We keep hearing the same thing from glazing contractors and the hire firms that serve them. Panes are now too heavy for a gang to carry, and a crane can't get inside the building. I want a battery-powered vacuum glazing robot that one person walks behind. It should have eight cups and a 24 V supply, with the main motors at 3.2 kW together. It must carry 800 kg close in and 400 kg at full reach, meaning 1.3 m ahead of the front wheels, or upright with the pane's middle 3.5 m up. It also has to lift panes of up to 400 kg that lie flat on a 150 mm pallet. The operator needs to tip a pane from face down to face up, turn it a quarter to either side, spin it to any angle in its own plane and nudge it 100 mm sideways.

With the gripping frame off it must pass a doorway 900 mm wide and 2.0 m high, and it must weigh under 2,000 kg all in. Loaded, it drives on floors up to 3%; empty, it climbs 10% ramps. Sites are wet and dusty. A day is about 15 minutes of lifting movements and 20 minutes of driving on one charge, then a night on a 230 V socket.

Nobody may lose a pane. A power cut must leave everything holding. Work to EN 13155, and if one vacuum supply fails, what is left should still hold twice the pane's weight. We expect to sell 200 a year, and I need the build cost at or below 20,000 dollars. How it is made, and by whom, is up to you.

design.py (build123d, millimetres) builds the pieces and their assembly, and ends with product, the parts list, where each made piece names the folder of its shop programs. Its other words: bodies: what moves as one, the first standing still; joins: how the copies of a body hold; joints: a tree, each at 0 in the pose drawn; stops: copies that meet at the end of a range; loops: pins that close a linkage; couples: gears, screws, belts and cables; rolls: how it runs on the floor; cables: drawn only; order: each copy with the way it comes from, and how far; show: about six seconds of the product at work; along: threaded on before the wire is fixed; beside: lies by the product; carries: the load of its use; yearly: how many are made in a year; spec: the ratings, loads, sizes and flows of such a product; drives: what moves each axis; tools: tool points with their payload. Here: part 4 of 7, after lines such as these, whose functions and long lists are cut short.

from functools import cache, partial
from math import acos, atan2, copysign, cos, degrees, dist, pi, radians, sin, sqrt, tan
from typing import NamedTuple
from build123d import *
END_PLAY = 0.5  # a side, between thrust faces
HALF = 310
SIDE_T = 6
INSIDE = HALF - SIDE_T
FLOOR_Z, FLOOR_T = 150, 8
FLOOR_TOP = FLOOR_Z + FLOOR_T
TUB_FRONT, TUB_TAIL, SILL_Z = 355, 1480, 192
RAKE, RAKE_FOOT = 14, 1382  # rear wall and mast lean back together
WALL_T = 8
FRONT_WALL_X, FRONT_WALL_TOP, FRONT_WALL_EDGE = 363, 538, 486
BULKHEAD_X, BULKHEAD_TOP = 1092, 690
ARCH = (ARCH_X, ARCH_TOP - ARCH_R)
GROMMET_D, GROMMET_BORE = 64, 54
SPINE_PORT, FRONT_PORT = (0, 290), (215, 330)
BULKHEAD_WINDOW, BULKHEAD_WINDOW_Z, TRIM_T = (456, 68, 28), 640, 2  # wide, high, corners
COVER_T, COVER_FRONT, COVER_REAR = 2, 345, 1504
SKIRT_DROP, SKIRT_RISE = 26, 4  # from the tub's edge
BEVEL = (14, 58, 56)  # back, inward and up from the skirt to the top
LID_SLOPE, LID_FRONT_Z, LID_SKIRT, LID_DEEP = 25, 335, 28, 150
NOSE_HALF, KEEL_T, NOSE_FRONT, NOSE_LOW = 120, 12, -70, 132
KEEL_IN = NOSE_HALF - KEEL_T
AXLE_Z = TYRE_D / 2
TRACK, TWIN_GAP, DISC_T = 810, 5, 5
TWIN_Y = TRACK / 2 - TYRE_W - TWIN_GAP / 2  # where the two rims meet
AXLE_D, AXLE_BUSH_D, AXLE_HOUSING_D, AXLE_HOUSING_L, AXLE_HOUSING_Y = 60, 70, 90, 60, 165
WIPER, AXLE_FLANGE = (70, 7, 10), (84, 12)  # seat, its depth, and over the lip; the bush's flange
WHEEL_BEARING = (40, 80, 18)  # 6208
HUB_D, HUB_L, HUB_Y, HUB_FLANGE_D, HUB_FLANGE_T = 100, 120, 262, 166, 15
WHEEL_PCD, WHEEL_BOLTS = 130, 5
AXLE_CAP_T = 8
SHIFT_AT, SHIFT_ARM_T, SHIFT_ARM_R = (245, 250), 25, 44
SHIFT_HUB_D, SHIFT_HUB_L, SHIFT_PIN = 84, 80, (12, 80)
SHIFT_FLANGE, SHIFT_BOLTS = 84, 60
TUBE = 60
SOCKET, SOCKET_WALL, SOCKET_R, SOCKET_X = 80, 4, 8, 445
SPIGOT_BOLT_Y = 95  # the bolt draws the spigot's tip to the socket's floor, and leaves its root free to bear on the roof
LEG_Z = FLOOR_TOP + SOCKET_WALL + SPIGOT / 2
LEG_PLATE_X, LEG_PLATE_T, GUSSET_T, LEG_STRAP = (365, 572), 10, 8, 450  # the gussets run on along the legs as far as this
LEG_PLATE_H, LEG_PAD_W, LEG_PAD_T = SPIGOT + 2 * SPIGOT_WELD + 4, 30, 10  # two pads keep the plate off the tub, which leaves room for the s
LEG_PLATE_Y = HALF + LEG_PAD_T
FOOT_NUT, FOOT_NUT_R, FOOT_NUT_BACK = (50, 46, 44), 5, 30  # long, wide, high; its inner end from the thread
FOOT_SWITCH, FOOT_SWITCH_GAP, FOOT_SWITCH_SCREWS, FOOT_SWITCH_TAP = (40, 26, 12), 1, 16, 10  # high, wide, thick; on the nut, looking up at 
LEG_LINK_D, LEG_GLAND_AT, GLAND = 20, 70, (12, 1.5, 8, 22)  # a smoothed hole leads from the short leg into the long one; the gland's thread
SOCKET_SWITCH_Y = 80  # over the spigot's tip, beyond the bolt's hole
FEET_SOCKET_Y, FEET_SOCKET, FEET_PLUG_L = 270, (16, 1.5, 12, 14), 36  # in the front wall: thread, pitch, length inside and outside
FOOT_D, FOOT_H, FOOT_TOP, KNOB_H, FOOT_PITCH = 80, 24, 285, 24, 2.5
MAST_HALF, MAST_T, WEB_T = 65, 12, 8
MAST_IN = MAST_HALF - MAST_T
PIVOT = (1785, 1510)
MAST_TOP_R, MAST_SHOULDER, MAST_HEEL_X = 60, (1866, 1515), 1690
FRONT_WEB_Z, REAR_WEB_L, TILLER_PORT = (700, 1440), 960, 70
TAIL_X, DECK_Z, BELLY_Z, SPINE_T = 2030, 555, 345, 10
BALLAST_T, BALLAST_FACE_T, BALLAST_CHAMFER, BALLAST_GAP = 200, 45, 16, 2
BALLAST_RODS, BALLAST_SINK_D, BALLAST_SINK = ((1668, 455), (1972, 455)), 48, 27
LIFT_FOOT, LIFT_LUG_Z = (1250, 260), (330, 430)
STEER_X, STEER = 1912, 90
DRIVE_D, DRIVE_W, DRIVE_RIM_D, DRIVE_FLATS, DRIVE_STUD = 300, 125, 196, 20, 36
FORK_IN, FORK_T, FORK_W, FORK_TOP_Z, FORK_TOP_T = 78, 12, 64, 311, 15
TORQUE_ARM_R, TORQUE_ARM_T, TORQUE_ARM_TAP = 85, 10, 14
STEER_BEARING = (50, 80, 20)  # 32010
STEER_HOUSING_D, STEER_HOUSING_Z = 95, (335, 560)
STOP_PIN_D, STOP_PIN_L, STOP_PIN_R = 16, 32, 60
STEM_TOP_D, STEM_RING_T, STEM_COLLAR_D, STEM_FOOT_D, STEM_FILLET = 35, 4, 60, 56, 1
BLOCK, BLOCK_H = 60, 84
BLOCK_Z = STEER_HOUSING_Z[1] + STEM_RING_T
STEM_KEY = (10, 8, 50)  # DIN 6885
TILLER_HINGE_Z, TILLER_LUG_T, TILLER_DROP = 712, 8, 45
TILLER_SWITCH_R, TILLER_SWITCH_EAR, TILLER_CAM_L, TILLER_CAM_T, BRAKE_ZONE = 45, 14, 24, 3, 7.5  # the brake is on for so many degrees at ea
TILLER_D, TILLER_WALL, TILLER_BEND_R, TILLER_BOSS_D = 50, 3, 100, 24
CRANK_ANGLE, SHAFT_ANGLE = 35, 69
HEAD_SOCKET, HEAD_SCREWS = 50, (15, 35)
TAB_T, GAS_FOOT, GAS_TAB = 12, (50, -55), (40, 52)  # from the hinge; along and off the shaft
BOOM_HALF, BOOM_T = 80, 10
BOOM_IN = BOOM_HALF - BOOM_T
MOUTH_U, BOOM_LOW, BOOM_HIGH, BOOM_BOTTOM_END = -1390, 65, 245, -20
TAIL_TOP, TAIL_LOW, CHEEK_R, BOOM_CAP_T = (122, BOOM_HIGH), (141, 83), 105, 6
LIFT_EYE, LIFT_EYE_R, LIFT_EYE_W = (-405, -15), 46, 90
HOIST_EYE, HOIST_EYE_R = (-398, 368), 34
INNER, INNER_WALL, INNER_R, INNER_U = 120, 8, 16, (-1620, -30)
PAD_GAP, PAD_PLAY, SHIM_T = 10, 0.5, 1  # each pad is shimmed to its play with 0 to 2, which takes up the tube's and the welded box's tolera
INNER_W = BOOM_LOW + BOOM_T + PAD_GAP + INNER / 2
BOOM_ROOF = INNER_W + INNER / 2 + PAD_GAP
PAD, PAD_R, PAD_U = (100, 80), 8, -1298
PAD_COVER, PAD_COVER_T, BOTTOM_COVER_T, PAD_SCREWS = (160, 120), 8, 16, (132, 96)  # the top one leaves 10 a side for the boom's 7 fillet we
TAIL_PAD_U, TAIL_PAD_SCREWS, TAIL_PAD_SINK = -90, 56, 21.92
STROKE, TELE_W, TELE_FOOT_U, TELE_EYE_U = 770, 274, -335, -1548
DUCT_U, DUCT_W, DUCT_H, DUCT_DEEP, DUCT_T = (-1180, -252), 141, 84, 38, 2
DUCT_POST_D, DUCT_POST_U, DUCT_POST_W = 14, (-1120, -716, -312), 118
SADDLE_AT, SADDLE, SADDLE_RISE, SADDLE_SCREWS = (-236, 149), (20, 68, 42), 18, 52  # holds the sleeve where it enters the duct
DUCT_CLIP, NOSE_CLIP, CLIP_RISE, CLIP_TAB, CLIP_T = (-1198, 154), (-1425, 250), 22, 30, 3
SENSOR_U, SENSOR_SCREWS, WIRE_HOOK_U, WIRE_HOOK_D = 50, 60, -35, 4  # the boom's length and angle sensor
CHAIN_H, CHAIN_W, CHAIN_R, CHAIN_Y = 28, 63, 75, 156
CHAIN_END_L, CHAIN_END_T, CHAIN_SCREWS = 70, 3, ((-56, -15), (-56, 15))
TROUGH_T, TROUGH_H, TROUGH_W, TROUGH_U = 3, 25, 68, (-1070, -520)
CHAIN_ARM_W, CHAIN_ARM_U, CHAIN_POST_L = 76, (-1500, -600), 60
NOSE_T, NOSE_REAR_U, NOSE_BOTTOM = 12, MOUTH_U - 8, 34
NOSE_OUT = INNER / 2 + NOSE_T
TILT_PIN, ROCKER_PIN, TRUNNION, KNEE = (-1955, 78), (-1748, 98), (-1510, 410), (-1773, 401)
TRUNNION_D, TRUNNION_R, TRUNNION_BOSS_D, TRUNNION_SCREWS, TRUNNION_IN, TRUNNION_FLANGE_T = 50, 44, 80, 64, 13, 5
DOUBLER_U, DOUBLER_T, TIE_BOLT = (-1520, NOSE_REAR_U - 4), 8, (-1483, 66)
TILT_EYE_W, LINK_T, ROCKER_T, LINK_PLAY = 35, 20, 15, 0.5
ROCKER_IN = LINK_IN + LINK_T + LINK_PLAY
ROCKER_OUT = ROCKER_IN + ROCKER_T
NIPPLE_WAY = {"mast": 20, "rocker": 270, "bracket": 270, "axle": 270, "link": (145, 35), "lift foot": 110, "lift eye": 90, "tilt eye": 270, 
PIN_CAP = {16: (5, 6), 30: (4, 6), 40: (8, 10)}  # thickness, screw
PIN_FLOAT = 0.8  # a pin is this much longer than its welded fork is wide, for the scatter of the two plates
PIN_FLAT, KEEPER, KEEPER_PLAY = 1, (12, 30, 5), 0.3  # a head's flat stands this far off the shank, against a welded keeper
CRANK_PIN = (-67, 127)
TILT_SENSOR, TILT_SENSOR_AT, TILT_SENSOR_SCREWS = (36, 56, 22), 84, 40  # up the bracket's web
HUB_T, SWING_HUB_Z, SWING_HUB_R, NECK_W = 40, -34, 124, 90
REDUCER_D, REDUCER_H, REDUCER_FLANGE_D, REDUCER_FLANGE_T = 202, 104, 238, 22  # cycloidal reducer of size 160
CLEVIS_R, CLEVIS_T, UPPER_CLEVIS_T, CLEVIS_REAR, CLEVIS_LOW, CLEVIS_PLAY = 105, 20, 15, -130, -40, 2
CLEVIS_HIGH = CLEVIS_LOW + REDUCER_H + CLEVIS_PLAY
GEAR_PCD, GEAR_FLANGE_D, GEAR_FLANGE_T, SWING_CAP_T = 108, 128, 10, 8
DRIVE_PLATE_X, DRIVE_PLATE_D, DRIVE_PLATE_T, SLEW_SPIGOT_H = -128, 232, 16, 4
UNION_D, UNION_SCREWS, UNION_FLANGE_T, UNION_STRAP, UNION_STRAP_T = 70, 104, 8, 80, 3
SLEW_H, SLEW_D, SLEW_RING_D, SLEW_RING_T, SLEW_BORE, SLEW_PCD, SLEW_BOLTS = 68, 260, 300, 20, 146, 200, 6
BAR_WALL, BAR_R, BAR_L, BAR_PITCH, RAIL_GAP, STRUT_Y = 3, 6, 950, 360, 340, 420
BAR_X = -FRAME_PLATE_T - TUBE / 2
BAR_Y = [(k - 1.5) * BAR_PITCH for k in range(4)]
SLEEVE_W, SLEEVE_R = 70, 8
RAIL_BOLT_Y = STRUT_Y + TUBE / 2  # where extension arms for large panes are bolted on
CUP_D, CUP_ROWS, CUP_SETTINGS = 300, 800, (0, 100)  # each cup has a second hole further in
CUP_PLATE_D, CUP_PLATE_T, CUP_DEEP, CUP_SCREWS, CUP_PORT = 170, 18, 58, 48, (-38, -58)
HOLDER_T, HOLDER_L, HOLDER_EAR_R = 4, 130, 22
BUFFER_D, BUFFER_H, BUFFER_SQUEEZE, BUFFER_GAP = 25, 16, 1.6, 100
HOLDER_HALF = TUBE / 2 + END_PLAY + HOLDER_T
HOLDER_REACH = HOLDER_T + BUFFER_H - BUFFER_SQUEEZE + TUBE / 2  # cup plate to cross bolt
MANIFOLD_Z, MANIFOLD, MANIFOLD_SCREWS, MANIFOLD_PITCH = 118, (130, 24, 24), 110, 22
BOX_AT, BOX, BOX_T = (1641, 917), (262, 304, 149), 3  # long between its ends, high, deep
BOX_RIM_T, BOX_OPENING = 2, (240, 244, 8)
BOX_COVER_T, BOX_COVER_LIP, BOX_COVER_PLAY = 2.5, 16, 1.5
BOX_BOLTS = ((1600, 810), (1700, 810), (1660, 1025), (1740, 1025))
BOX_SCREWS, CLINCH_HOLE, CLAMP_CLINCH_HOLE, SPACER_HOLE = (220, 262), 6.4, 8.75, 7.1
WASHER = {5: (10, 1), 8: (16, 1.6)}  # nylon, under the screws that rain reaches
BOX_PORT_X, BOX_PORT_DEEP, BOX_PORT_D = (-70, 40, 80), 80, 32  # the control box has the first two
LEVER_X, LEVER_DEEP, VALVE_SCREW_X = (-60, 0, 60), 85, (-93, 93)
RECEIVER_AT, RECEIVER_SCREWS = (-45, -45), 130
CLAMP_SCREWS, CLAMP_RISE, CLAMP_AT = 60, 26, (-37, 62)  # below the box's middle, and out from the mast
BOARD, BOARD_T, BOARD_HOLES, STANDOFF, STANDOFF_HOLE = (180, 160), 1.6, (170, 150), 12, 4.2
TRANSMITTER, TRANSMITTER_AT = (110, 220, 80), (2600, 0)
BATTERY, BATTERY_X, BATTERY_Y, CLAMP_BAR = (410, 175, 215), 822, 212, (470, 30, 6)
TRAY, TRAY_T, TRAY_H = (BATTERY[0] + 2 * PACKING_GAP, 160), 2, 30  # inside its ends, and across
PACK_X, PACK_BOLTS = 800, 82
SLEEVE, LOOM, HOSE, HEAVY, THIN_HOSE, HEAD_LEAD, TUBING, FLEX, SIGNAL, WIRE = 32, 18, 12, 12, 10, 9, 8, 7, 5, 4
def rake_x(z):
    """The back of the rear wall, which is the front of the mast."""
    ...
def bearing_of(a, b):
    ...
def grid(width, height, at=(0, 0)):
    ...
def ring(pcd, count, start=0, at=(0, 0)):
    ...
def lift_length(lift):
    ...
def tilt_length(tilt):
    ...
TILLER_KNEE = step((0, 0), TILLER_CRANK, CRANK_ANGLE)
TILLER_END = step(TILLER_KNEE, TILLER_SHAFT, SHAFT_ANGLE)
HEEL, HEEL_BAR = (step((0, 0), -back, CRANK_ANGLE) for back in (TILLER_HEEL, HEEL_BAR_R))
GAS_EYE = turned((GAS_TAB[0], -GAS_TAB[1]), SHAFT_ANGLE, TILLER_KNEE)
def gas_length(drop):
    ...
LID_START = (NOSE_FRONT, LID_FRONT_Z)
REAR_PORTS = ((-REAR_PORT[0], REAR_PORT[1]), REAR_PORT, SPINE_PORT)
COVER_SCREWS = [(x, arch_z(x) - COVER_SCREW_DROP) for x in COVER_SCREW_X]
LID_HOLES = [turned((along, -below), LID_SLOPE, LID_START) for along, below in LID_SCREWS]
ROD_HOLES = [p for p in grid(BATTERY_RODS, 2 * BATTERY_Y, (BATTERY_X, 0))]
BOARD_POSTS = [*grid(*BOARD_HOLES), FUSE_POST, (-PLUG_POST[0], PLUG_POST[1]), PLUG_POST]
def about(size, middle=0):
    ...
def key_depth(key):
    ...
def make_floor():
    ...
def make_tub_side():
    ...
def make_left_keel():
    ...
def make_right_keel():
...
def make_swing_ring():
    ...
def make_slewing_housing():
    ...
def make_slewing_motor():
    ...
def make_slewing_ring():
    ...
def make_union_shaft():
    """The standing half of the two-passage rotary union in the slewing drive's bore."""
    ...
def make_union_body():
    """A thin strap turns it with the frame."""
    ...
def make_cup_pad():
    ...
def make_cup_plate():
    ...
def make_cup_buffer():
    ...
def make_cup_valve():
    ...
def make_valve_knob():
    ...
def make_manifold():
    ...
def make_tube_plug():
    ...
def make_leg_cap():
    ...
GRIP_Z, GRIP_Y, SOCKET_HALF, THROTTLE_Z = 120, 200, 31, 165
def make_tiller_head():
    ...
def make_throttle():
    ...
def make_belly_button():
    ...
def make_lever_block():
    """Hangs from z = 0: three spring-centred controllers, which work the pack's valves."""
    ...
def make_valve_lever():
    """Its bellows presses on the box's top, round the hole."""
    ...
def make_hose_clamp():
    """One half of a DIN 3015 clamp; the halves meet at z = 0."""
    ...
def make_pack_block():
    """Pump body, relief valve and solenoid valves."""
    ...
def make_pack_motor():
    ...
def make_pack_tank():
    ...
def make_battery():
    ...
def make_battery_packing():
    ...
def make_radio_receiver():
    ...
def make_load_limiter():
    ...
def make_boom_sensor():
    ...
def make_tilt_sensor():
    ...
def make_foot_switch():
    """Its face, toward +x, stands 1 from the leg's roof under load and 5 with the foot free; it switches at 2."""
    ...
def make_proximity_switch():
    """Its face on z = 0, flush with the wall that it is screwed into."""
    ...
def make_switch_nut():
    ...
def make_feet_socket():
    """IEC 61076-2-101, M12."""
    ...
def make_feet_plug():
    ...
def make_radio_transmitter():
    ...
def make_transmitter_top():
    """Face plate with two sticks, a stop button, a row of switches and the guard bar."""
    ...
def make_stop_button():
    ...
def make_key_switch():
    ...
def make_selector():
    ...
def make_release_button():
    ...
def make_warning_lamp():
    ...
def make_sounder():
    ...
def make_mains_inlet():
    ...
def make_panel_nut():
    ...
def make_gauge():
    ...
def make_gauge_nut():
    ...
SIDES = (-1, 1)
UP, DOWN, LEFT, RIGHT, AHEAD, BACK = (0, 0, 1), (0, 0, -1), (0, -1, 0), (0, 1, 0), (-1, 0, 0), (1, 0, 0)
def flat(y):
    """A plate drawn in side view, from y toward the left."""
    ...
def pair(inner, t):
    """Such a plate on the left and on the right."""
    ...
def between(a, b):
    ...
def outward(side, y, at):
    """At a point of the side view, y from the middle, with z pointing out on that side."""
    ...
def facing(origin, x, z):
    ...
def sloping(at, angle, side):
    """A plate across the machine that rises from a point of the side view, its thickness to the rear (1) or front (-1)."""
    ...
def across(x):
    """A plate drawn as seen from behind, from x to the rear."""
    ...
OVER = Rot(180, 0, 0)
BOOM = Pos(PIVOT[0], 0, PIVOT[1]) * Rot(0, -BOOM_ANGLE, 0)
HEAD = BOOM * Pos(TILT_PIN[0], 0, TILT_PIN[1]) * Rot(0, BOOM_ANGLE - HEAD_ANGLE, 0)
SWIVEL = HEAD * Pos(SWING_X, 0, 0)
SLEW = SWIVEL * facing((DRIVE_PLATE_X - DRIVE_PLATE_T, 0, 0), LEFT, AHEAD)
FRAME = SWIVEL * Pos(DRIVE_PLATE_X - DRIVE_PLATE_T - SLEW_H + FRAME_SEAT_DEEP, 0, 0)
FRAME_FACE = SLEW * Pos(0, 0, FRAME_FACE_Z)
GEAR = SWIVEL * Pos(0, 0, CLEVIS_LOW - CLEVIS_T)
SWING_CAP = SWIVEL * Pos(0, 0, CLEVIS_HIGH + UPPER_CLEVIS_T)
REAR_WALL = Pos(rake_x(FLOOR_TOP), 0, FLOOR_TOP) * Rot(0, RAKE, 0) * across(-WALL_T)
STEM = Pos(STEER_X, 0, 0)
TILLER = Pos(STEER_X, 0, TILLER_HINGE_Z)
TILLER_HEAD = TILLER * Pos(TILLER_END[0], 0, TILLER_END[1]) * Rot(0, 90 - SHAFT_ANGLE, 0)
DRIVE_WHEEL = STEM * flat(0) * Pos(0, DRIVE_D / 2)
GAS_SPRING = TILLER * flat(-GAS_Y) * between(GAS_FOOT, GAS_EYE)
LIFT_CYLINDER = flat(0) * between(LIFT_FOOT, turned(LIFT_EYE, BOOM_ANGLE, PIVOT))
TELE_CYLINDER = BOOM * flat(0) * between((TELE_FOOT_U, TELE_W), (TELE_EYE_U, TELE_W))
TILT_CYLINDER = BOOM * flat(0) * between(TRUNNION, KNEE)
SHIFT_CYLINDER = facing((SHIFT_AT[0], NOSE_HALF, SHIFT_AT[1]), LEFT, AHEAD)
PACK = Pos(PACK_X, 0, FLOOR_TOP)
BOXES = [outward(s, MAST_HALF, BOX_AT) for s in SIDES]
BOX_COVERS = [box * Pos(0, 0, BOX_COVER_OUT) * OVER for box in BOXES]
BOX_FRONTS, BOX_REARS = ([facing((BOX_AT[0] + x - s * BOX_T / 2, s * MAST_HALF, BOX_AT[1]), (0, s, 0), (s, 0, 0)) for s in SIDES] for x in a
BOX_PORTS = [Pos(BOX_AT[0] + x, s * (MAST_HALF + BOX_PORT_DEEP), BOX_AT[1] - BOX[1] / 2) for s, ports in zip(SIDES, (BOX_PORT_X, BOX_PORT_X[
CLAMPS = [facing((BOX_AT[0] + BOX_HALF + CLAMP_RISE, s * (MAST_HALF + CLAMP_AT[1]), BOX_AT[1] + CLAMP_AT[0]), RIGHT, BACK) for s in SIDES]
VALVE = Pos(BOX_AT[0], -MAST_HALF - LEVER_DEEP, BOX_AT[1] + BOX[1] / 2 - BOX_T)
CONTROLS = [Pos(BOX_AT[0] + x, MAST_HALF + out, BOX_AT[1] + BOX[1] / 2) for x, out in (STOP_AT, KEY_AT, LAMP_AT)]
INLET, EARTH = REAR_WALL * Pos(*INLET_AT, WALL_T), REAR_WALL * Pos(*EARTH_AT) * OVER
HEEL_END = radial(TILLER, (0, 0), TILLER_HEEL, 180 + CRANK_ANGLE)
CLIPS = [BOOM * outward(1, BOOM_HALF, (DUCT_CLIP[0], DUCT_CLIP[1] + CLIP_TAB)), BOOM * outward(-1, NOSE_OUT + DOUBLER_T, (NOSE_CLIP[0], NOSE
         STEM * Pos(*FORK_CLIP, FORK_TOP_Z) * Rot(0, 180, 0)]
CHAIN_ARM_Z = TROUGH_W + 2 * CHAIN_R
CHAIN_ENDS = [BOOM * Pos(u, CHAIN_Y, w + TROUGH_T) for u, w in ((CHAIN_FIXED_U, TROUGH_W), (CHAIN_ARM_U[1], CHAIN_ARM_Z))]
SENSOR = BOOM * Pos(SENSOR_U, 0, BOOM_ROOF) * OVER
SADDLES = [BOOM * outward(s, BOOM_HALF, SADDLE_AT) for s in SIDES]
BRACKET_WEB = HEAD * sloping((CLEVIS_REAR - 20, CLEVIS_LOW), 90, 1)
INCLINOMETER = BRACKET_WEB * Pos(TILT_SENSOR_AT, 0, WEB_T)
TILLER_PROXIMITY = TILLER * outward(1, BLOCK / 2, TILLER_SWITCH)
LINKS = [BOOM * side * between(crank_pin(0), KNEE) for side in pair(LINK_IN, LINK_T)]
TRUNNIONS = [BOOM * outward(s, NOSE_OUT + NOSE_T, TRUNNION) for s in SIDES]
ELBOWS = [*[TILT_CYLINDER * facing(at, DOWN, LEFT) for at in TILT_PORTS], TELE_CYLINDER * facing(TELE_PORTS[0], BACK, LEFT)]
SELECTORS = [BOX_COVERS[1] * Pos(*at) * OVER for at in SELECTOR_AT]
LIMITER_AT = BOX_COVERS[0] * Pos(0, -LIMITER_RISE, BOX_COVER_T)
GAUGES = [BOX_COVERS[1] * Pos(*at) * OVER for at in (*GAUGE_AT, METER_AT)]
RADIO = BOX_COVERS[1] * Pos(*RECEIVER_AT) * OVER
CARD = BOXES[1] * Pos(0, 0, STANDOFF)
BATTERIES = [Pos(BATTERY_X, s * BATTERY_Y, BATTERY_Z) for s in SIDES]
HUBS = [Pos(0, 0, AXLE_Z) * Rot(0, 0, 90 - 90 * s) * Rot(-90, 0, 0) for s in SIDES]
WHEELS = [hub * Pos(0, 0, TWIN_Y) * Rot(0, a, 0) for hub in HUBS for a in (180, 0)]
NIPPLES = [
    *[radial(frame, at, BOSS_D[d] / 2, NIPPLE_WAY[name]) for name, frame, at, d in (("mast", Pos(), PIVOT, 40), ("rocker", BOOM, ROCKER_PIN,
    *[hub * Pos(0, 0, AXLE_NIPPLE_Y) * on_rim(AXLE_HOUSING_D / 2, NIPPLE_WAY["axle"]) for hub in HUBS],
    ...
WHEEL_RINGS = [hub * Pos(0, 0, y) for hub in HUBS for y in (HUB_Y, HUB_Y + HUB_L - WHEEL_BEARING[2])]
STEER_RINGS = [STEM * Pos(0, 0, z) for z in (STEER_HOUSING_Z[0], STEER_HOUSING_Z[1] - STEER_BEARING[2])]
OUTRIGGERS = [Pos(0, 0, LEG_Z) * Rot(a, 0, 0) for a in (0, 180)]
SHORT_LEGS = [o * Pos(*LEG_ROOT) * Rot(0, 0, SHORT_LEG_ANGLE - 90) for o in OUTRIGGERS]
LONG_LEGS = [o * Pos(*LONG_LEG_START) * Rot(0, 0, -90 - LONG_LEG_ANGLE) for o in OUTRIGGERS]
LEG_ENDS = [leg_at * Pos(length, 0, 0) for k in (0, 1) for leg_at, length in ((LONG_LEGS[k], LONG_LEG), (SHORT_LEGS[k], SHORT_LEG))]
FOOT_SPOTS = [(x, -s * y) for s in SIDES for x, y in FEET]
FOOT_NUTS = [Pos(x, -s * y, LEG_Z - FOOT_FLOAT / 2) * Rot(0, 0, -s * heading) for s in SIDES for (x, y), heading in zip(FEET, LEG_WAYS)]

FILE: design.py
FOOT_SWITCHES = [nut * facing((-FOOT_NUT_BACK, 0, 0), UP, AHEAD) for nut in FOOT_NUTS]
LEG_GLANDS = [leg_at * outward(-1, TUBE / 2, (LEG_GLAND_AT, 0)) for leg_at in LONG_LEGS]
FEET_SOCKETS = [facing((FRONT_WALL_X, s * FEET_SOCKET_Y, LEG_Z), LEFT, AHEAD) for s in SIDES]
SOCKET_SWITCHES = [Pos(SOCKET_X, s * SOCKET_SWITCH_Y, FLOOR_TOP + SOCKET - SOCKET_WALL) for s in SIDES]
FACES = [BOOM * Pos(0, 0, INNER_W) * Rot(a, 0, 0) for a in (0, 90, 180, 270)]  # top, left, bottom, right
LIGHT_FACES = [FACES[k] for k in (0, 1, 3)]
CUP_SPOTS = [(y, s * CUP_ROWS / 2) for s in (1, -1) for y in BAR_Y]
CUPS = [FRAME * facing((BAR_X - HOLDER_REACH, y, z), UP, BACK) for y, z in CUP_SPOTS]
CUP_VALVES = [cup * Pos(*CUP_PORT) * Rot(0, 0, 180 * (z > 0)) for cup, (y, z) in zip(CUPS, CUP_SPOTS)]
MANIFOLDS = [FRAME_FACE * Rot(0, 0, a) * Pos(0, MANIFOLD_Z) for a in (0, 180)]
SLEEVES = [FRAME * Pos(BAR_X, y, z) for y in (BAR_Y[0], BAR_Y[-1]) for z in about(RAIL_GAP)]
RAIL_BOLTS = [FRAME * Pos(BAR_X, *at) for at in grid(2 * RAIL_BOLT_Y, RAIL_GAP)]
BALLAST_OUT = MAST_HALF + BALLAST_T + BALLAST_FACE_T
BALLAST_SEAT, BALLAST_ROD_L = BALLAST_OUT - BALLAST_SINK, 2 * BALLAST_OUT
ROD_L = 250

# Each pin: its frame, its place in side view, half its grip, and the way to its keeper. Heads and keepers are on the right.
LARGE_PINS = [(BOOM, (0, 0), BOOM_HALF, 90), (BOOM, LIFT_EYE, BOOM_HALF, 90), (Pos(), LIFT_FOOT, MAST_HALF, 270), (BOOM, TILT_PIN, NOSE_OUT, 0)]
SMALL_PINS = [(BOOM, HOIST_EYE, BOOM_HALF, 0), (BOOM, (TELE_FOOT_U, TELE_W), BOOM_HALF, 0), (BOOM, (TELE_EYE_U, TELE_W), NOSE_OUT, 0), (BOOM, ROCKER_PIN, NOSE_OUT, 0),
              (BOOM, KNEE, ROCKER_OUT, bearing_of(KNEE, ROCKER_PIN)), (HEAD, CRANK_PIN, ROCKER_OUT, bearing_of(CRANK_PIN, (0, 0)))]
TILLER_PIN = (TILLER, (0, 0), BLOCK / 2 + TILLER_LUG_T, 0)


def head_of(pin_at):
    return pin_at[0] * outward(1, pin_at[2], pin_at[1]) * Rot(0, 0, -pin_at[3])


def cap_of(pin_at, out=0):
    return pin_at[0] * outward(-1, pin_at[2] + PIN_FLOAT + out, pin_at[1])


KEEPERS = [head_of(p) * Pos(d / 2 + PIN_FLAT + KEEPER_PLAY, 0, 0) for d, pins in ((40, LARGE_PINS), (30, SMALL_PINS[3:])) for p in pins]


def each(piece, places):
    return [place * piece for place in places]


if __name__ == "__main__":
    assembly = Compound(children=[
        Pos(0, 0, FLOOR_Z) * make_floor(),  # Floor-1
        *each(make_tub_side(), pair(INSIDE, SIDE_T)),  # Tub side
        flat(-KEEL_IN) * make_left_keel(),  # Left keel-1
        flat(NOSE_HALF) * make_right_keel(),  # Right keel-1
        sloping((NOSE_FRONT, FLOOR_TOP), 90, 1) * make_nose_front(),  # Nose front-1
        across(FRONT_WALL_X) * make_front_wall(),  # Front wall-1
        across(BULKHEAD_X) * make_bulkhead(),  # Bulkhead-1
        across(BULKHEAD_X) * Pos(0, BULKHEAD_WINDOW_Z) * make_edge_trim(),  # Edge trim-1
        REAR_WALL * make_rear_wall(),  # Rear wall-1
        sloping((TUB_TAIL, FLOOR_TOP), 90, -1) * make_sill(),  # Sill-1
        *each(make_cylinder_lug(), pair(MAST_IN, MAST_T)),  # Cylinder lug
        flat(0) * Pos(SOCKET_X, FLOOR_TOP + SOCKET / 2) * make_socket_tube(),  # Socket tube-1
        *each(make_mast_plate(), pair(MAST_IN, MAST_T)),  # Mast plate
        sloping((rake_x(FRONT_WEB_Z[0]), FRONT_WEB_Z[0]), 90 - RAKE, 1) * make_mast_front_web(),  # Mast front web-1
        sloping((MAST_HEEL_X, DECK_Z), bearing_of((MAST_HEEL_X, DECK_Z), MAST_SHOULDER), -1) * make_mast_rear_web(),  # Mast rear web-1
        *each(make_spine_plate(), [STEM * Pos(0, 0, z) for z in (BELLY_Z, DECK_Z - SPINE_T)]),  # Spine plate
        sloping((TAIL_X, BELLY_Z), 90, -1) * make_spine_end(),  # Spine end-1
        across(TAIL_X - SPINE_T) * Pos(0, BELLY_Z) * make_lashing_eye(),  # Lashing eye-1
        flat(boss_length(2 * BOOM_IN) / 2) * Pos(*PIVOT) * make_mast_boss(),  # Mast boss-1
        *each(make_axle_housing(), [hub * Pos(0, 0, AXLE_HOUSING_Y - AXLE_HOUSING_L) for hub in HUBS]),  # Axle housing
        STEER_RINGS[0] * make_steering_housing(),  # Steering housing-1
        STEER_RINGS[0] * make_steering_stop(),  # Steering stop-1
        *each(make_axle_bush(), [hub * Pos(0, 0, AXLE_HOUSING_Y) for hub in HUBS]),  # Axle bush
        *each(make_axle_wiper(), [hub * Pos(0, 0, AXLE_HOUSING_Y + AXLE_FLANGE[1] - WIPER[1]) for hub in HUBS]),  # Axle wiper
        *each(make_pivot_bush(), [BOOM * outward(s, boss_length(gap) / 2, at) for gap, at in ((2 * BOOM_IN, (0, 0)), (INNER, TILT_PIN)) for s in SIDES]),  # Pivot bush
        # covers and ballast
        Pos(ARCH[0] + BEVEL[0], 0, ARCH[1] + SKIRT_RISE + BEVEL[2]) * make_cover_top(),  # Cover top-1
        make_left_cover_bevel(),  # Left cover bevel-1
        make_right_cover_bevel(),  # Right cover bevel-1
        *each(make_cover_skirt(), pair(HALF, COVER_T)),  # Cover skirt
        *each(screw("button", 6, 8), [outward(s, HALF + COVER_T, at) for s in SIDES for at in COVER_SCREWS]),  # Cover screw
        sloping(LID_START, LID_SLOPE, 1) * make_nose_lid(),  # Nose lid-1
        *each(screw("button", 6, 12), [outward(s, NOSE_HALF + COVER_T, at) for s in SIDES for at in LID_HOLES]),  # Lid screw
        *each(make_ballast_slab(), pair(MAST_HALF, BALLAST_T)),  # Ballast slab
        outward(-1, MAST_HALF + BALLAST_T, (0, 0)) * make_left_ballast_face(),  # Left ballast face-1
        outward(1, MAST_HALF + BALLAST_T, (0, 0)) * make_right_ballast_face(),  # Right ballast face-1
        *each(threaded_rod(20, BALLAST_ROD_L), [outward(-1, BALLAST_ROD_L / 2, at) for at in BALLAST_RODS]),  # Ballast rod
        *each(make_ballast_nut(), [outward(s, BALLAST_SEAT, at) for s in SIDES for at in BALLAST_RODS]),  # Ballast nut
        # outriggers
        *each(make_outrigger_plate(), [o * flat(-LEG_PLATE_Y) * Pos(LEG_PLATE_X[0], 0) for o in OUTRIGGERS]),  # Outrigger plate
        *each(make_outrigger_pad(), [o * flat(-HALF) * Pos(x, 0) for o in OUTRIGGERS for x in (LEG_PLATE_X[0], LEG_PLATE_X[1] - LEG_PAD_W)]),  # Outrigger pad
        *each(make_outrigger_spigot(), [o * outward(-1, LEG_PLATE_Y, (SOCKET_X, 0)) * OVER for o in OUTRIGGERS]),  # Outrigger spigot
        *each(make_short_leg(), SHORT_LEGS),  # Short leg
        *each(make_long_leg(), LONG_LEGS),  # Long leg
        *each(make_outrigger_gusset(), [o * Pos(0, 0, z) for o in OUTRIGGERS for z in (TUBE / 2, -TUBE / 2 - GUSSET_T)]),  # Outrigger gusset
        *each(make_leg_cap(), [end * across(0) for end in LEG_ENDS]),  # Leg cap
        *each(make_foot_nut(), FOOT_NUTS),  # Foot nut
        *each(make_foot_switch(), FOOT_SWITCHES),  # Foot switch
        *each(screw("cap", 4, 20), [at * Pos(0, y, FOOT_SWITCH[2]) for at in FOOT_SWITCHES for y in about(FOOT_SWITCH_SCREWS)]),  # Foot switch screw
        *each(make_cable_gland(), LEG_GLANDS),  # Leg gland
        *each(make_feet_socket(), FEET_SOCKETS),  # Feet socket
        *each(make_feet_plug(), [at * Pos(0, 0, FEET_SOCKET[3]) for at in FEET_SOCKETS]),  # Feet plug
        *each(make_proximity_switch(), SOCKET_SWITCHES),  # Socket switch
        *each(make_switch_nut(), [at * Pos(0, 0, SOCKET_WALL) for at in SOCKET_SWITCHES]),  # Socket switch nut
        *each(make_screw_foot(), [Pos(*at) for at in FOOT_SPOTS]),  # Screw foot
        *each(make_foot_knob(), [Pos(*at, FOOT_TOP - KNOB_H) for at in FOOT_SPOTS]),  # Foot knob
        *each(screw("hex", 16, 50), [Pos(SOCKET_X, s * SPIGOT_BOLT_Y, FLOOR_Z) * OVER for s in SIDES]),  # Outrigger bolt
        # front axle and side shift
        HUBS[1] * make_front_axle(),  # Front axle-1
        flat(SHIFT_ARM_T / 2) * Pos(0, AXLE_Z) * make_shift_arm(),  # Shift arm-1
        flat(SHIFT_HUB_L / 2) * Pos(0, AXLE_Z) * make_shift_hub(),  # Shift hub-1
        Pos(0, 0, AXLE_Z - SHIFT_PIN[1] / 2) * make_spring_pin(),  # Shift arm pin-1
        SHIFT_CYLINDER * make_shift_barrel(),  # Shift barrel-1
        SHIFT_CYLINDER * Pos(SHIFT_REACH, 0) * make_shift_rod(),  # Shift rod-1
        outward(-1, SHIFT_ARM_T / 2, SHIFT_AT) * lock_nut(16),  # Shift nut-1
        *each(screw("cap", 10, 25), [outward(1, NOSE_HALF + 14, at) for at in grid(SHIFT_BOLTS, SHIFT_BOLTS, SHIFT_AT)]),  # Shift screw
        *each(make_wheel_hub(), [hub * Pos(0, 0, HUB_Y) for hub in HUBS]),  # Wheel hub
        *each(make_hub_flange(), [hub * Pos(0, 0, TWIN_Y - DISC_T - HUB_FLANGE_T) for hub in HUBS]),  # Hub flange
        *each(inner_ring(WHEEL_BEARING), WHEEL_RINGS),  # Wheel bearing inner
        *each(outer_ring(WHEEL_BEARING), WHEEL_RINGS),  # Wheel bearing outer
        *each(make_bearing_spacer(), [hub * Pos(0, 0, HUB_Y + WHEEL_BEARING[2]) for hub in HUBS]),  # Bearing spacer
        *each(make_axle_cap(), [hub * Pos(0, 0, HUB_Y + HUB_L) for hub in HUBS]),  # Axle cap
        *each(screw("hex", 16, 40), [hub * Pos(0, 0, HUB_Y + HUB_L + AXLE_CAP_T) for hub in HUBS]),  # Axle bolt
        *each(make_front_rim(), WHEELS),  # Front rim
        *each(make_front_tyre(), WHEELS),  # Front tyre
        *each(screw("hex", 12, 25), [hub * Pos(*at, TWIN_Y + DISC_T) for hub in HUBS for at in ring(WHEEL_PCD, WHEEL_BOLTS, 90)]),  # Wheel bolt
        # steering, drive wheel and tiller
        STEM * Pos(0, 0, FORK_TOP_Z) * make_fork_top(),  # Fork top-1
        *each(make_fork_leg(), [STEM * side * Pos(0, DRIVE_D / 2) for side in pair(FORK_IN, FORK_T)]),  # Fork leg
        STEM * Pos(0, 0, FORK_TOP_Z) * make_steering_stem(),  # Steering stem-1
        STEM * Pos(-STOP_PIN_R, 0, FORK_TOP_Z) * make_steering_stop_pin(),  # Steering stop pin-1
        *each(inner_ring(STEER_BEARING), STEER_RINGS),  # Steering bearing inner
        *each(outer_ring(STEER_BEARING), STEER_RINGS),  # Steering bearing outer
        STEER_RINGS[0] * Pos(0, 0, STEER_BEARING[2]) * make_steering_spacer(),  # Steering spacer-1
        DRIVE_WHEEL * make_drive_motor(),  # Drive motor-1
        DRIVE_WHEEL * make_drive_rim(),  # Drive rim-1
        DRIVE_WHEEL * make_drive_tyre(),  # Drive tyre-1
        *each(make_axle_washer(), [outward(s, FORK_IN + FORK_T, (STEER_X, DRIVE_D / 2)) for s in SIDES]),  # Axle washer

        *each(lock_nut(24), [outward(s, FORK_IN + FORK_T + 4, (STEER_X, DRIVE_D / 2)) for s in SIDES]),  # Axle nut
        *each(screw("hex", 12, 25), [outward(s, FORK_IN + FORK_T, (STEER_X, DRIVE_D / 2 + TORQUE_ARM_R)) for s in SIDES]),  # Torque arm bolt
        STEM * Pos(0, 0, STEER_HOUSING_Z[1]) * make_stem_ring(),  # Stem ring-1
        STEM * Pos(STEM_TOP_D / 2 - key_depth(STEM_KEY), 0, FORK_TOP_Z + STEM_KEY_Z) * parallel_key(STEM_KEY),  # Stem key-1
        STEM * Pos(0, 0, BLOCK_Z) * make_tiller_block(),  # Tiller block-1
        TILLER * flat(-BLOCK / 2) * make_tiller_lug(),  # Tiller lug-1
        TILLER * flat(BLOCK / 2 + TILLER_LUG_T) * make_switch_lug(),  # Switch lug-1
        TILLER_PROXIMITY * make_proximity_switch(),  # Tiller switch-1
        TILLER_PROXIMITY * Pos(0, 0, TILLER_LUG_T) * make_switch_nut(),  # Tiller switch nut-1
        TILLER * flat(TILLER_D / 2 + TILLER_CAM_T) * Rot(0, 0, CRANK_ANGLE) * make_tiller_cam(),  # Tiller cam-1
        TILLER * flat(TAB_T / 2) * make_block_tab(),  # Block tab-1
        TILLER * flat(0) * make_tiller_arm(),  # Tiller arm-1
        TILLER * flat(BLOCK / 2 - END_PLAY) * make_tiller_boss(),  # Tiller boss-1
        TILLER * flat(BLOCK / 2 + TILLER_LUG_T) * Pos(*HEEL_BAR) * make_heel_bar(),  # Heel bar-1
        HEEL_END * make_heel_cap(),  # Heel cap-1
        TILLER * flat(TAB_T / 2) * between(TILLER_KNEE, TILLER_END) * make_tiller_tab(),  # Tiller tab-1
        head_of(TILLER_PIN) * make_tiller_pin(),  # Tiller pin-1
        cap_of(TILLER_PIN) * make_tiller_cap(),  # Tiller cap-1
        GAS_SPRING * make_gas_spring_barrel(),  # Gas spring barrel-1
        GAS_SPRING * Pos(gas_length(0), 0) * make_gas_spring_rod(),  # Gas spring rod-1
        *each(make_shoulder_screw(), [TILLER * outward(-1, TAB_T / 2, at) for at in (GAS_FOOT, GAS_EYE)]),  # Shoulder screw
        TILLER_HEAD * make_tiller_head(),  # Tiller head-1
        *each(make_throttle(), [TILLER_HEAD * outward(s, 52, (0, THROTTLE_Z)) for s in SIDES]),  # Throttle
        TILLER_HEAD * make_belly_button(),  # Belly button-1
        *each(screw("cap", 6, 70), [TILLER_HEAD * outward(-1, SOCKET_HALF, (0, -back)) for back in HEAD_SCREWS]),  # Tiller head screw
        *each(lock_nut(6), [TILLER_HEAD * outward(1, SOCKET_HALF, (0, -back)) for back in HEAD_SCREWS]),  # Tiller head nut
        # outer boom
        *each(make_boom_side(), [BOOM * side for side in pair(BOOM_IN, BOOM_T)]),  # Boom side
        BOOM * Pos(0, 0, BOOM_ROOF) * make_boom_top(),  # Boom top-1
        BOOM * Pos(0, 0, BOOM_LOW) * make_boom_bottom(),  # Boom bottom-1
        BOOM * sloping(TAIL_LOW, bearing_of(TAIL_LOW, TAIL_TOP), -1) * make_boom_cap(),  # Boom cap-1
        *each(make_duct_post(), [BOOM * outward(s, BOOM_HALF, (u, DUCT_POST_W)) for s in SIDES for u in DUCT_POST_U]),  # Duct post
        BOOM * outward(-1, BOOM_HALF + DUCT_DEEP, (0, DUCT_W)) * OVER * make_left_duct(),  # Left duct-1
        BOOM * outward(1, BOOM_HALF + DUCT_DEEP, (0, DUCT_W)) * OVER * make_right_duct(),  # Right duct-1
        *each(screw("button", 6, 10), [BOOM * outward(s, BOOM_HALF + DUCT_DEEP, (u, DUCT_POST_W)) for s in SIDES for u in DUCT_POST_U]),  # Duct screw
        *each(make_sleeve_saddle(), SADDLES),  # Sleeve saddle
        *each(screw("cap", 6, 50), [at * Pos(0, y, SADDLE[2]) for at in SADDLES for y in about(SADDLE_SCREWS)]),  # Saddle screw
        *each(make_mouth_pad(), [face * Pos(PAD_U, 0, INNER / 2 + PAD_PLAY) for face in FACES]),  # Mouth pad
        *each(make_pad_shim(), [face * Pos(u, 0, out) for u, out in ((PAD_U, BOOM_HALF - SHIM_T), (TAIL_PAD_U, INNER / 2)) for face in FACES]),  # Pad shim
        *each(make_pad_cover(), [face * Pos(PAD_U, 0, BOOM_HALF) for face in LIGHT_FACES]),  # Pad cover
        *each(screw("cap", 8, 16), [face * Pos(*at, BOOM_HALF + PAD_COVER_T) for face in LIGHT_FACES for at in grid(*PAD_SCREWS, (PAD_U, 0))]),  # Pad cover screw
        FACES[2] * Pos(PAD_U, 0, BOOM_HALF) * make_bottom_pad_cover(),  # Bottom pad cover-1
        *each(screw("cap", 8, 25), [FACES[2] * Pos(*at, BOOM_HALF + BOTTOM_COVER_T) for at in grid(*PAD_SCREWS, (PAD_U, 0))]),  # Bottom cover screw
        *each(make_hose_clip(), CLIPS[:2]),  # Hose clip
        CLIPS[2] * make_cable_clip(),  # Cable clip-1
        *each(screw("button", 6, 10), [at * Pos(0, 0, CLIP_T) for at in CLIPS]),  # Clip screw
        SENSOR * make_boom_sensor(),  # Boom sensor-1
        *each(screw("cap", 6, 20), [BOOM * Pos(u, 0, BOOM_ROOF + BOOM_T) for u in about(SENSOR_SCREWS, SENSOR_U)]),  # Sensor screw
        BOOM * Pos(0, TROUGH_Y, TROUGH_W) * make_chain_trough(),  # Chain trough-1
        BOOM * Pos(0, CHAIN_Y, CHAIN_ARM_Z) * make_chain_arm(),  # Chain arm-1
        BOOM * Pos(CHAIN_ARM_U[0], sum(CHAIN_POST_Y) / 2, CHAIN_ARM_Z + 2 * TROUGH_T) * make_chain_post(),  # Chain post-1
        *each(make_chain_end(), CHAIN_ENDS),  # Chain end
        *each(make_clinch_nut(), [end * Pos(*at, -TROUGH_T) * OVER for end in CHAIN_ENDS for at in CHAIN_SCREWS]),  # Chain nut
        *each(screw("button", 5, 10), [end * Pos(*at, CHAIN_END_T) for end in CHAIN_ENDS for at in CHAIN_SCREWS]),  # Chain screw
        LIFT_CYLINDER * make_lift_barrel(),  # Lift barrel-1
        LIFT_CYLINDER * make_lowering_knob(),  # Lowering knob-1
        LIFT_CYLINDER * Pos(lift_length(0), 0) * make_lift_rod(),  # Lift rod-1
        LIFT_CYLINDER * Pos(lift_length(0), 0) * make_lift_eye(),  # Lift eye-1
        *each(make_eye_spacer(), [BOOM * outward(s, BOOM_IN, LIFT_EYE) * OVER for s in SIDES]),  # Eye spacer
        BOOM * flat(BOOM_IN) * Pos(*HOIST_EYE) * make_hoist_spacer(),  # Hoist spacer-1
        TELE_CYLINDER * make_telescope_barrel(),  # Telescope barrel-1
        TELE_CYLINDER * Pos(TELE_LENGTHS[0], 0) * make_telescope_rod(),  # Telescope rod-1
        # pins
        *each(make_boom_pin(), map(head_of, LARGE_PINS[:2])),  # Boom pin
        head_of(LARGE_PINS[2]) * make_lift_foot_pin(),  # Lift foot pin-1
        head_of(LARGE_PINS[3]) * make_tilt_pin(),  # Tilt pin-1
        *each(make_lug_pin(), map(head_of, SMALL_PINS[:2])),  # Lug pin
        head_of(SMALL_PINS[2]) * make_nose_pin(),  # Nose pin-1
        head_of(SMALL_PINS[3]) * make_rocker_pin(),  # Rocker pin-1
        *each(make_link_pin(), map(head_of, SMALL_PINS[4:])),  # Link pin
        *each(make_pin_keeper(), KEEPERS[:3] + KEEPERS[5:]),  # Pin keeper
        *each(make_pin_keeper(), KEEPERS[3:5]),  # Nose pin keeper
        *each(make_large_cap(), [*map(cap_of, LARGE_PINS), STEM * Pos(0, 0, BLOCK_Z + BLOCK_H)]),  # Large cap
        *each(screw("sunk", 10, 25), [*[cap_of(p, PIN_CAP[40][0]) for p in LARGE_PINS], STEM * Pos(0, 0, BLOCK_Z + BLOCK_H + PIN_CAP[40][0])]),  # Large cap screw
        *each(make_small_cap(), map(cap_of, SMALL_PINS)),  # Small cap
        *each(screw("sunk", 6, 16), [*[cap_of(p, PIN_CAP[30][0]) for p in SMALL_PINS], cap_of(TILLER_PIN, PIN_CAP[16][0])]),  # Small cap screw
        *each(make_grease_nipple(), NIPPLES),  # Grease nipple
        # inner boom and tilt linkage
        FACES[0] * make_inner_boom(),  # Inner boom-1
        FACES[0] * facing((INNER_U[0], 0, 0), LEFT, AHEAD) * make_inner_boom_cap(),  # Inner boom cap-1
        *each(make_tail_pad(), [face * Pos(TAIL_PAD_U, 0, INNER / 2 + SHIM_T) for face in FACES]),  # Tail pad
        *each(screw("sunk", 8, 16), [face * Pos(u, 0, INNER / 2 + PAD_GAP - PAD_PLAY - 2) for face in FACES for u in about(TAIL_PAD_SCREWS, TAIL_PAD_U)]),  # Tail pad screw
        *each(make_nose_plate(), [BOOM * side for side in pair(INNER / 2, NOSE_T)]),  # Nose plate
        *each(make_nose_doubler(), [BOOM * side for side in pair(NOSE_OUT, DOUBLER_T)]),  # Nose doubler
        BOOM * flat(INNER / 2) * Pos(*TIE_BOLT) * make_nose_spacer(),  # Nose spacer-1
        BOOM * outward(-1, NOSE_OUT + DOUBLER_T, TIE_BOLT) * screw("hex", 12, 180),  # Tie bolt-1
        BOOM * outward(1, NOSE_OUT + DOUBLER_T, TIE_BOLT) * lock_nut(12),  # Tie nut-1
        TILT_CYLINDER * make_tilt_barrel(),  # Tilt barrel-1
        *each(make_port_elbow(), ELBOWS),  # Port elbow
        TILT_CYLINDER * Pos(tilt_length(0), 0) * make_tilt_rod(),  # Tilt rod-1
        *each(make_trunnion_boss(), [BOOM * outward(s, NOSE_OUT, TRUNNION) for s in SIDES]),  # Trunnion boss
        *each(make_trunnion_pin(), TRUNNIONS),  # Trunnion pin
        *each(screw("button", 6, 16), [BOOM * outward(s, NOSE_OUT + NOSE_T + TRUNNION_FLANGE_T, at) for s in SIDES for at in ring(TRUNNION_SCREWS, 2, 90, TRUNNION)]),  # Trunnion screw
        *each(make_rocker_plate(), [BOOM * side * between(ROCKER_PIN, KNEE) for side in pair(ROCKER_IN, ROCKER_T)]),  # Rocker plate
        BOOM * flat(boss_length(INNER) / 2) * Pos(*ROCKER_PIN) * make_rocker_boss(),  # Rocker boss-1
        *each(make_rocker_bush(), [BOOM * outward(s, boss_length(INNER) / 2, ROCKER_PIN) for s in SIDES]),  # Rocker bush
        *each(make_curved_link(), LINKS),  # Curved link
        *each(make_link_bush(), [link * Pos(*at) * Rot(0, 0, toward) for link in LINKS for at, toward in zip(LINK_EYES, NIPPLE_WAY["link"])]),  # Link bush
        HEAD * flat(TILT_EYE_W / 2) * Pos(*CRANK_PIN) * make_link_spacer(),  # Link spacer-1
        # head
        *each(make_bracket_side(), [HEAD * side for side in pair(ROCKER_IN, ROCKER_T)]),  # Bracket side
        HEAD * flat(boss_length(INNER) / 2) * make_bracket_boss(),  # Bracket boss-1
        BRACKET_WEB * make_bracket_web(),  # Bracket web-1
        INCLINOMETER * make_tilt_sensor(),  # Tilt sensor-1
        *each(screw("cap", 5, 30), [INCLINOMETER * Pos(0, y, TILT_SENSOR[2]) for y in about(TILT_SENSOR_SCREWS)]),  # Tilt sensor screw
        GEAR * make_clevis_plate(),  # Clevis plate-1
        SWIVEL * Pos(0, 0, CLEVIS_HIGH) * make_upper_clevis_plate(),  # Upper clevis plate-1
        SWING_CAP * make_swing_cap(),  # Swing cap-1
        *each(screw("cap", 8, 20), [SWING_CAP * Pos(*at, SWING_CAP_T) for at in GEAR_HOLES]),  # Swing cap screw
        SWIVEL * make_swing_ring(),  # Swing ring-1
        SWIVEL * Pos(0, 0, CLEVIS_LOW) * make_swing_carrier(),  # Swing carrier-1
        SWIVEL * Pos(0, 0, CLEVIS_LOW + REDUCER_H) * OVER * make_swing_hold_flange(),  # Swing hold flange-1
        SWIVEL * Pos(0, 0, CLEVIS_LOW + REDUCER_H / 2) * make_swing_sun(),  # Swing sun-1
        *each(screw("cap", 10, 40), [SWIVEL * Pos(*at, SWING_HUB_Z + HUB_T + REDUCER_FLANGE_T) for at in REDUCER_HOLES]),  # Swing ring screw
        SWIVEL * Pos(0, 0, SWING_HUB_Z) * make_swing_hub(),  # Swing hub-1
        SLEW * Pos(0, 0, -DRIVE_PLATE_T) * make_drive_plate(),  # Drive plate-1
        GEAR * make_swing_motor(),  # Swing motor-1
        GEAR * make_swing_output(),  # Swing output-1
        GEAR * make_swing_end_switch(),  # Swing end switch-1
        *each(screw("cap", 8, 25), [GEAR * Pos(*at, -GEAR_FLANGE_T) * OVER for at in GEAR_HOLES]),  # Swing motor screw
        *each(screw("cap", 12, 40), [GEAR * Pos(*at) * OVER for at in CARRIER_SCREW_HOLES]),  # Carrier screw
        *each(make_carrier_dowel(), [GEAR * Pos(*at) for at in DOWEL_HOLES]),  # Carrier dowel
        SLEW * make_slewing_housing(),  # Slewing housing-1
        SLEW * make_slewing_motor(),  # Slewing motor-1
        SLEW * make_slewing_ring(),  # Slewing ring-1
        *each(screw("hex", 12, 30), [SLEW * Pos(*at, -DRIVE_PLATE_T) * OVER for at in ring(SLEW_PCD, SLEW_BOLTS, 90)]),  # Slewing bolt
        SLEW * make_union_shaft(),  # Union shaft-1
        SLEW * make_union_body(),  # Union body-1
        *each(screw("cap", 8, 20), [SLEW * Pos(*at, SLEW_SPIGOT_H + UNION_FLANGE_T) for at in UNION_HOLES]),  # Union screw
        FRAME_FACE * Pos(UNION_STRAP, 0, UNION_STRAP_T) * screw("cap", 6, 10),  # Strap screw-1
        # cup frame
        FRAME_FACE * OVER * make_frame_plate(),  # Frame plate-1
        *each(screw("cap", 12, 25), [FRAME_FACE * Pos(*at) for at in ring(SLEW_PCD, SLEW_BOLTS)]),  # Frame screw
        *each(make_rail(), [FRAME * Pos(BAR_X, 0, z) * flat(0) for z in about(RAIL_GAP)]),  # Rail
        *each(make_frame_post(), [FRAME * Pos(BAR_X, y, 0) for y in BAR_Y[1:3]]),  # Frame post
        *each(make_frame_strut(), [FRAME * Pos(BAR_X, s * STRUT_Y, 0) for s in SIDES]),  # Frame strut
        *each(make_bar_stub(), [FRAME * Pos(BAR_X, y, 0) * Rot(a, 0, 0) for a in (180, 0) for y in BAR_Y[1:3]]),  # Bar stub
        *each(make_bar_sleeve(), SLEEVES),  # Bar sleeve
        *each(make_cross_bar(), [FRAME * Pos(BAR_X, y, 0) for y in (BAR_Y[0], BAR_Y[-1])]),  # Cross bar
        *each(screw("hex", 10, 90), [at * across(SLEEVE_W / 2) for at in SLEEVES]),  # Sleeve bolt
        *each(lock_nut(10), [at * across(-SLEEVE_W / 2) * OVER for at in SLEEVES]),  # Sleeve nut
        *each(make_rail_spacer(), [at * across(-TUBE / 2) for at in RAIL_BOLTS]),  # Rail spacer
        *each(screw("hex", 10, 80), [at * across(TUBE / 2) for at in RAIL_BOLTS]),  # Rail bolt
        *each(lock_nut(10), [at * across(-TUBE / 2) * OVER for at in RAIL_BOLTS]),  # Rail nut
        *each(make_tube_plug(), [FRAME * Pos(BAR_X, y, 0) * Rot(a, 0, 0) * Pos(0, 0, BAR_L / 2) for a in (0, 180) for y in BAR_Y]),  # Tube plug
        *each(make_cup_pad(), CUPS),  # Cup pad
        *each(make_cup_plate(), CUPS),  # Cup plate
        *each(make_cup_holder(), CUPS),  # Cup holder
        *each(screw("cap", 8, 16), [cup * Pos(x, 0, HOLDER_T) for cup in CUPS for x in about(CUP_SCREWS)]),  # Cup screw
        *each(make_cup_buffer(), [cup * Pos(x, 0, HOLDER_T) for cup in CUPS for x in about(BUFFER_GAP)]),  # Cup buffer
        *each(screw("hex", 12, 90), [FRAME * outward(-1, HOLDER_HALF - y, (BAR_X, z)) for y, z in CUP_SPOTS]),  # Cup bolt
        *each(lock_nut(12), [FRAME * outward(1, HOLDER_HALF + y, (BAR_X, z)) for y, z in CUP_SPOTS]),  # Cup nut
        *each(make_cup_valve(), CUP_VALVES),  # Cup valve
        *each(make_valve_knob(), CUP_VALVES),  # Valve knob
        *each(make_manifold(), MANIFOLDS),  # Manifold
        *each(screw("cap", 5, 30), [at * Pos(x, 0, MANIFOLD[2]) for at in MANIFOLDS for x in about(MANIFOLD_SCREWS)]),  # Manifold screw
        # boxes on the mast
        BOXES[0] * make_valve_box(),  # Valve box-1
        BOXES[1] * make_control_box(),  # Control box-1
        *each(screw("cap", 8, 12), [outward(s, MAST_HALF + BOX_T, at) for s in SIDES for at in BOX_BOLTS]),  # Box bolt
        *each(make_box_front(), BOX_FRONTS),  # Box front
        *each(make_box_rear(), BOX_REARS),  # Box rear
        *each(make_box_rim(), [box * Pos(0, 0, BOX[2]) for box in BOXES]),  # Box rim
        *each(make_cover_spacer(), [box * Pos(*at, BOX[2]) for box in BOXES for at in grid(*BOX_SCREWS)]),  # Cover spacer
        *each(make_box_seal(), [box * Pos(0, 0, BOX[2] + BOX_RIM_T) for box in BOXES]),  # Box seal
        BOX_COVERS[0] * make_valve_box_cover(),  # Valve box cover-1
        BOX_COVERS[1] * make_control_box_cover(),  # Control box cover-1
        *each(sealing_washer(5), [box * Pos(*at, BOX_COVER_OUT) for box in BOXES for at in grid(*BOX_SCREWS)]),  # Box washer
        *each(screw("button", 5, 10), [box * Pos(*at, BOX_COVER_OUT + WASHER[5][1]) for box in BOXES for at in grid(*BOX_SCREWS)]),  # Box screw

        *each(make_hose_clamp(), [at * half for at in CLAMPS for half in (OVER, Pos())]),  # Hose clamp
        *each(make_clamp_nut(), [at * Pos(x, 0, -CLAMP_RISE - BOX_T) * OVER for at in CLAMPS for x in about(CLAMP_SCREWS)]),  # Clamp nut
        *each(screw("cap", 6, 60), [at * Pos(x, 0, CLAMP_RISE) for at in CLAMPS for x in about(CLAMP_SCREWS)]),  # Clamp screw
        LIMITER_AT * make_load_limiter(),  # Load limiter-1
        *each(sealing_washer(5), [LIMITER_AT * Pos(x, 0, -BOX_COVER_T) * OVER for x in about(BOX_SCREWS[0])]),  # Limiter washer
        *each(screw("button", 5, 10), [LIMITER_AT * Pos(x, 0, -BOX_COVER_T - WASHER[5][1]) * OVER for x in about(BOX_SCREWS[0])]),  # Limiter screw
        *each(grommet(BOX_T, BOX_PORT_D, LOOM), BOX_PORTS[::3]),  # Loom grommet
        *each(grommet(BOX_T, BOX_PORT_D, THIN_HOSE), [BOX_PORTS[k] for k in (1, 2, 4)]),  # Box grommet
        *each(grommet(WALL_T, GROMMET_D, GROMMET_BORE), [*[REAR_WALL * Pos(*at) for at in REAR_PORTS], across(FRONT_WALL_X) * Pos(*FRONT_PORT)]),  # Wall grommet
        VALVE * make_lever_block(),  # Lever block-1
        *each(make_valve_lever(), [VALVE * Pos(x, 0, BOX_T + 10) for x in LEVER_X]),  # Valve lever
        *each(sealing_washer(8), [VALVE * Pos(x, 0, BOX_T) for x in VALVE_SCREW_X]),  # Valve washer
        *each(screw("cap", 8, 16), [VALVE * Pos(x, 0, BOX_T + WASHER[8][1]) for x in VALVE_SCREW_X]),  # Valve screw
        CONTROLS[0] * make_stop_button(),  # Stop button-1
        CONTROLS[1] * make_key_switch(),  # Key switch-1
        CONTROLS[2] * make_warning_lamp(),  # Warning lamp-1
        SELECTORS[0] * make_selector(),  # Selector-1
        SELECTORS[1] * make_key_switch(),  # Recovery switch-1
        SELECTORS[2] * make_release_button(),  # Release button-1
        SELECTORS[3] * make_sounder(),  # Sounder-1
        INLET * make_mains_inlet(),  # Mains inlet-1
        EARTH * make_earth_terminal(),  # Earth terminal-1
        EARTH * Pos(0, 0, 2) * screw("button", 6, 10),  # Earth screw-1
        *each(make_panel_nut(), [*[at * Pos(0, 0, -BOX_T) * OVER for at in CONTROLS], INLET * Pos(0, 0, -WALL_T) * OVER, *[at * Pos(0, 0, -BOX_COVER_T) * OVER for at in SELECTORS]]),  # Panel nut
        *each(make_gauge(), GAUGES[:2]),  # Vacuum gauge
        GAUGES[2] * make_gauge(),  # Battery gauge-1
        *each(make_gauge_nut(), [at * Pos(0, 0, -BOX_COVER_T) * OVER for at in GAUGES]),  # Gauge nut
        RADIO * make_radio_receiver(),  # Radio receiver-1
        *each(screw("button", 5, 10), [RADIO * Pos(x, 0, -BOX_COVER_T) * OVER for x in about(RECEIVER_SCREWS)]),  # Receiver screw
        Pos(*TRANSMITTER_AT) * make_radio_transmitter(),  # Radio transmitter-1
        Pos(*TRANSMITTER_AT) * make_transmitter_top(),  # Transmitter top-1
        *each(make_standoff(), [CARD * Pos(*at, -STANDOFF) for at in BOARD_POSTS]),  # Standoff
        CARD * make_relay_board(),  # Relay board-1
        *each(screw("cap", 3, 8), [CARD * Pos(*at, BOARD_T) for at in BOARD_POSTS]),  # Board screw
        # inside the tub
        PACK * make_pack_block(),  # Pack block-1
        PACK * make_pack_motor(),  # Pack motor-1
        PACK * make_pack_tank(),  # Pack tank-1
        *each(screw("hex", 10, 25), [Pos(PACK_X, y, FLOOR_Z) * OVER for y in about(PACK_BOLTS)]),  # Pack bolt
        *each(make_battery_tray(), [at * Pos(0, 0, -TRAY_T) for at in BATTERIES]),  # Battery tray
        *each(make_battery(), BATTERIES),  # Battery
        *each(make_battery_packing(), BATTERIES),  # Battery packing
        *each(make_battery_clamp(), [at * Pos(0, 0, BATTERY[2]) for at in BATTERIES]),  # Battery clamp
        *each(threaded_rod(8, ROD_L), [Pos(*at, FLOOR_Z + ROD_L) for at in ROD_HOLES]),  # Battery rod
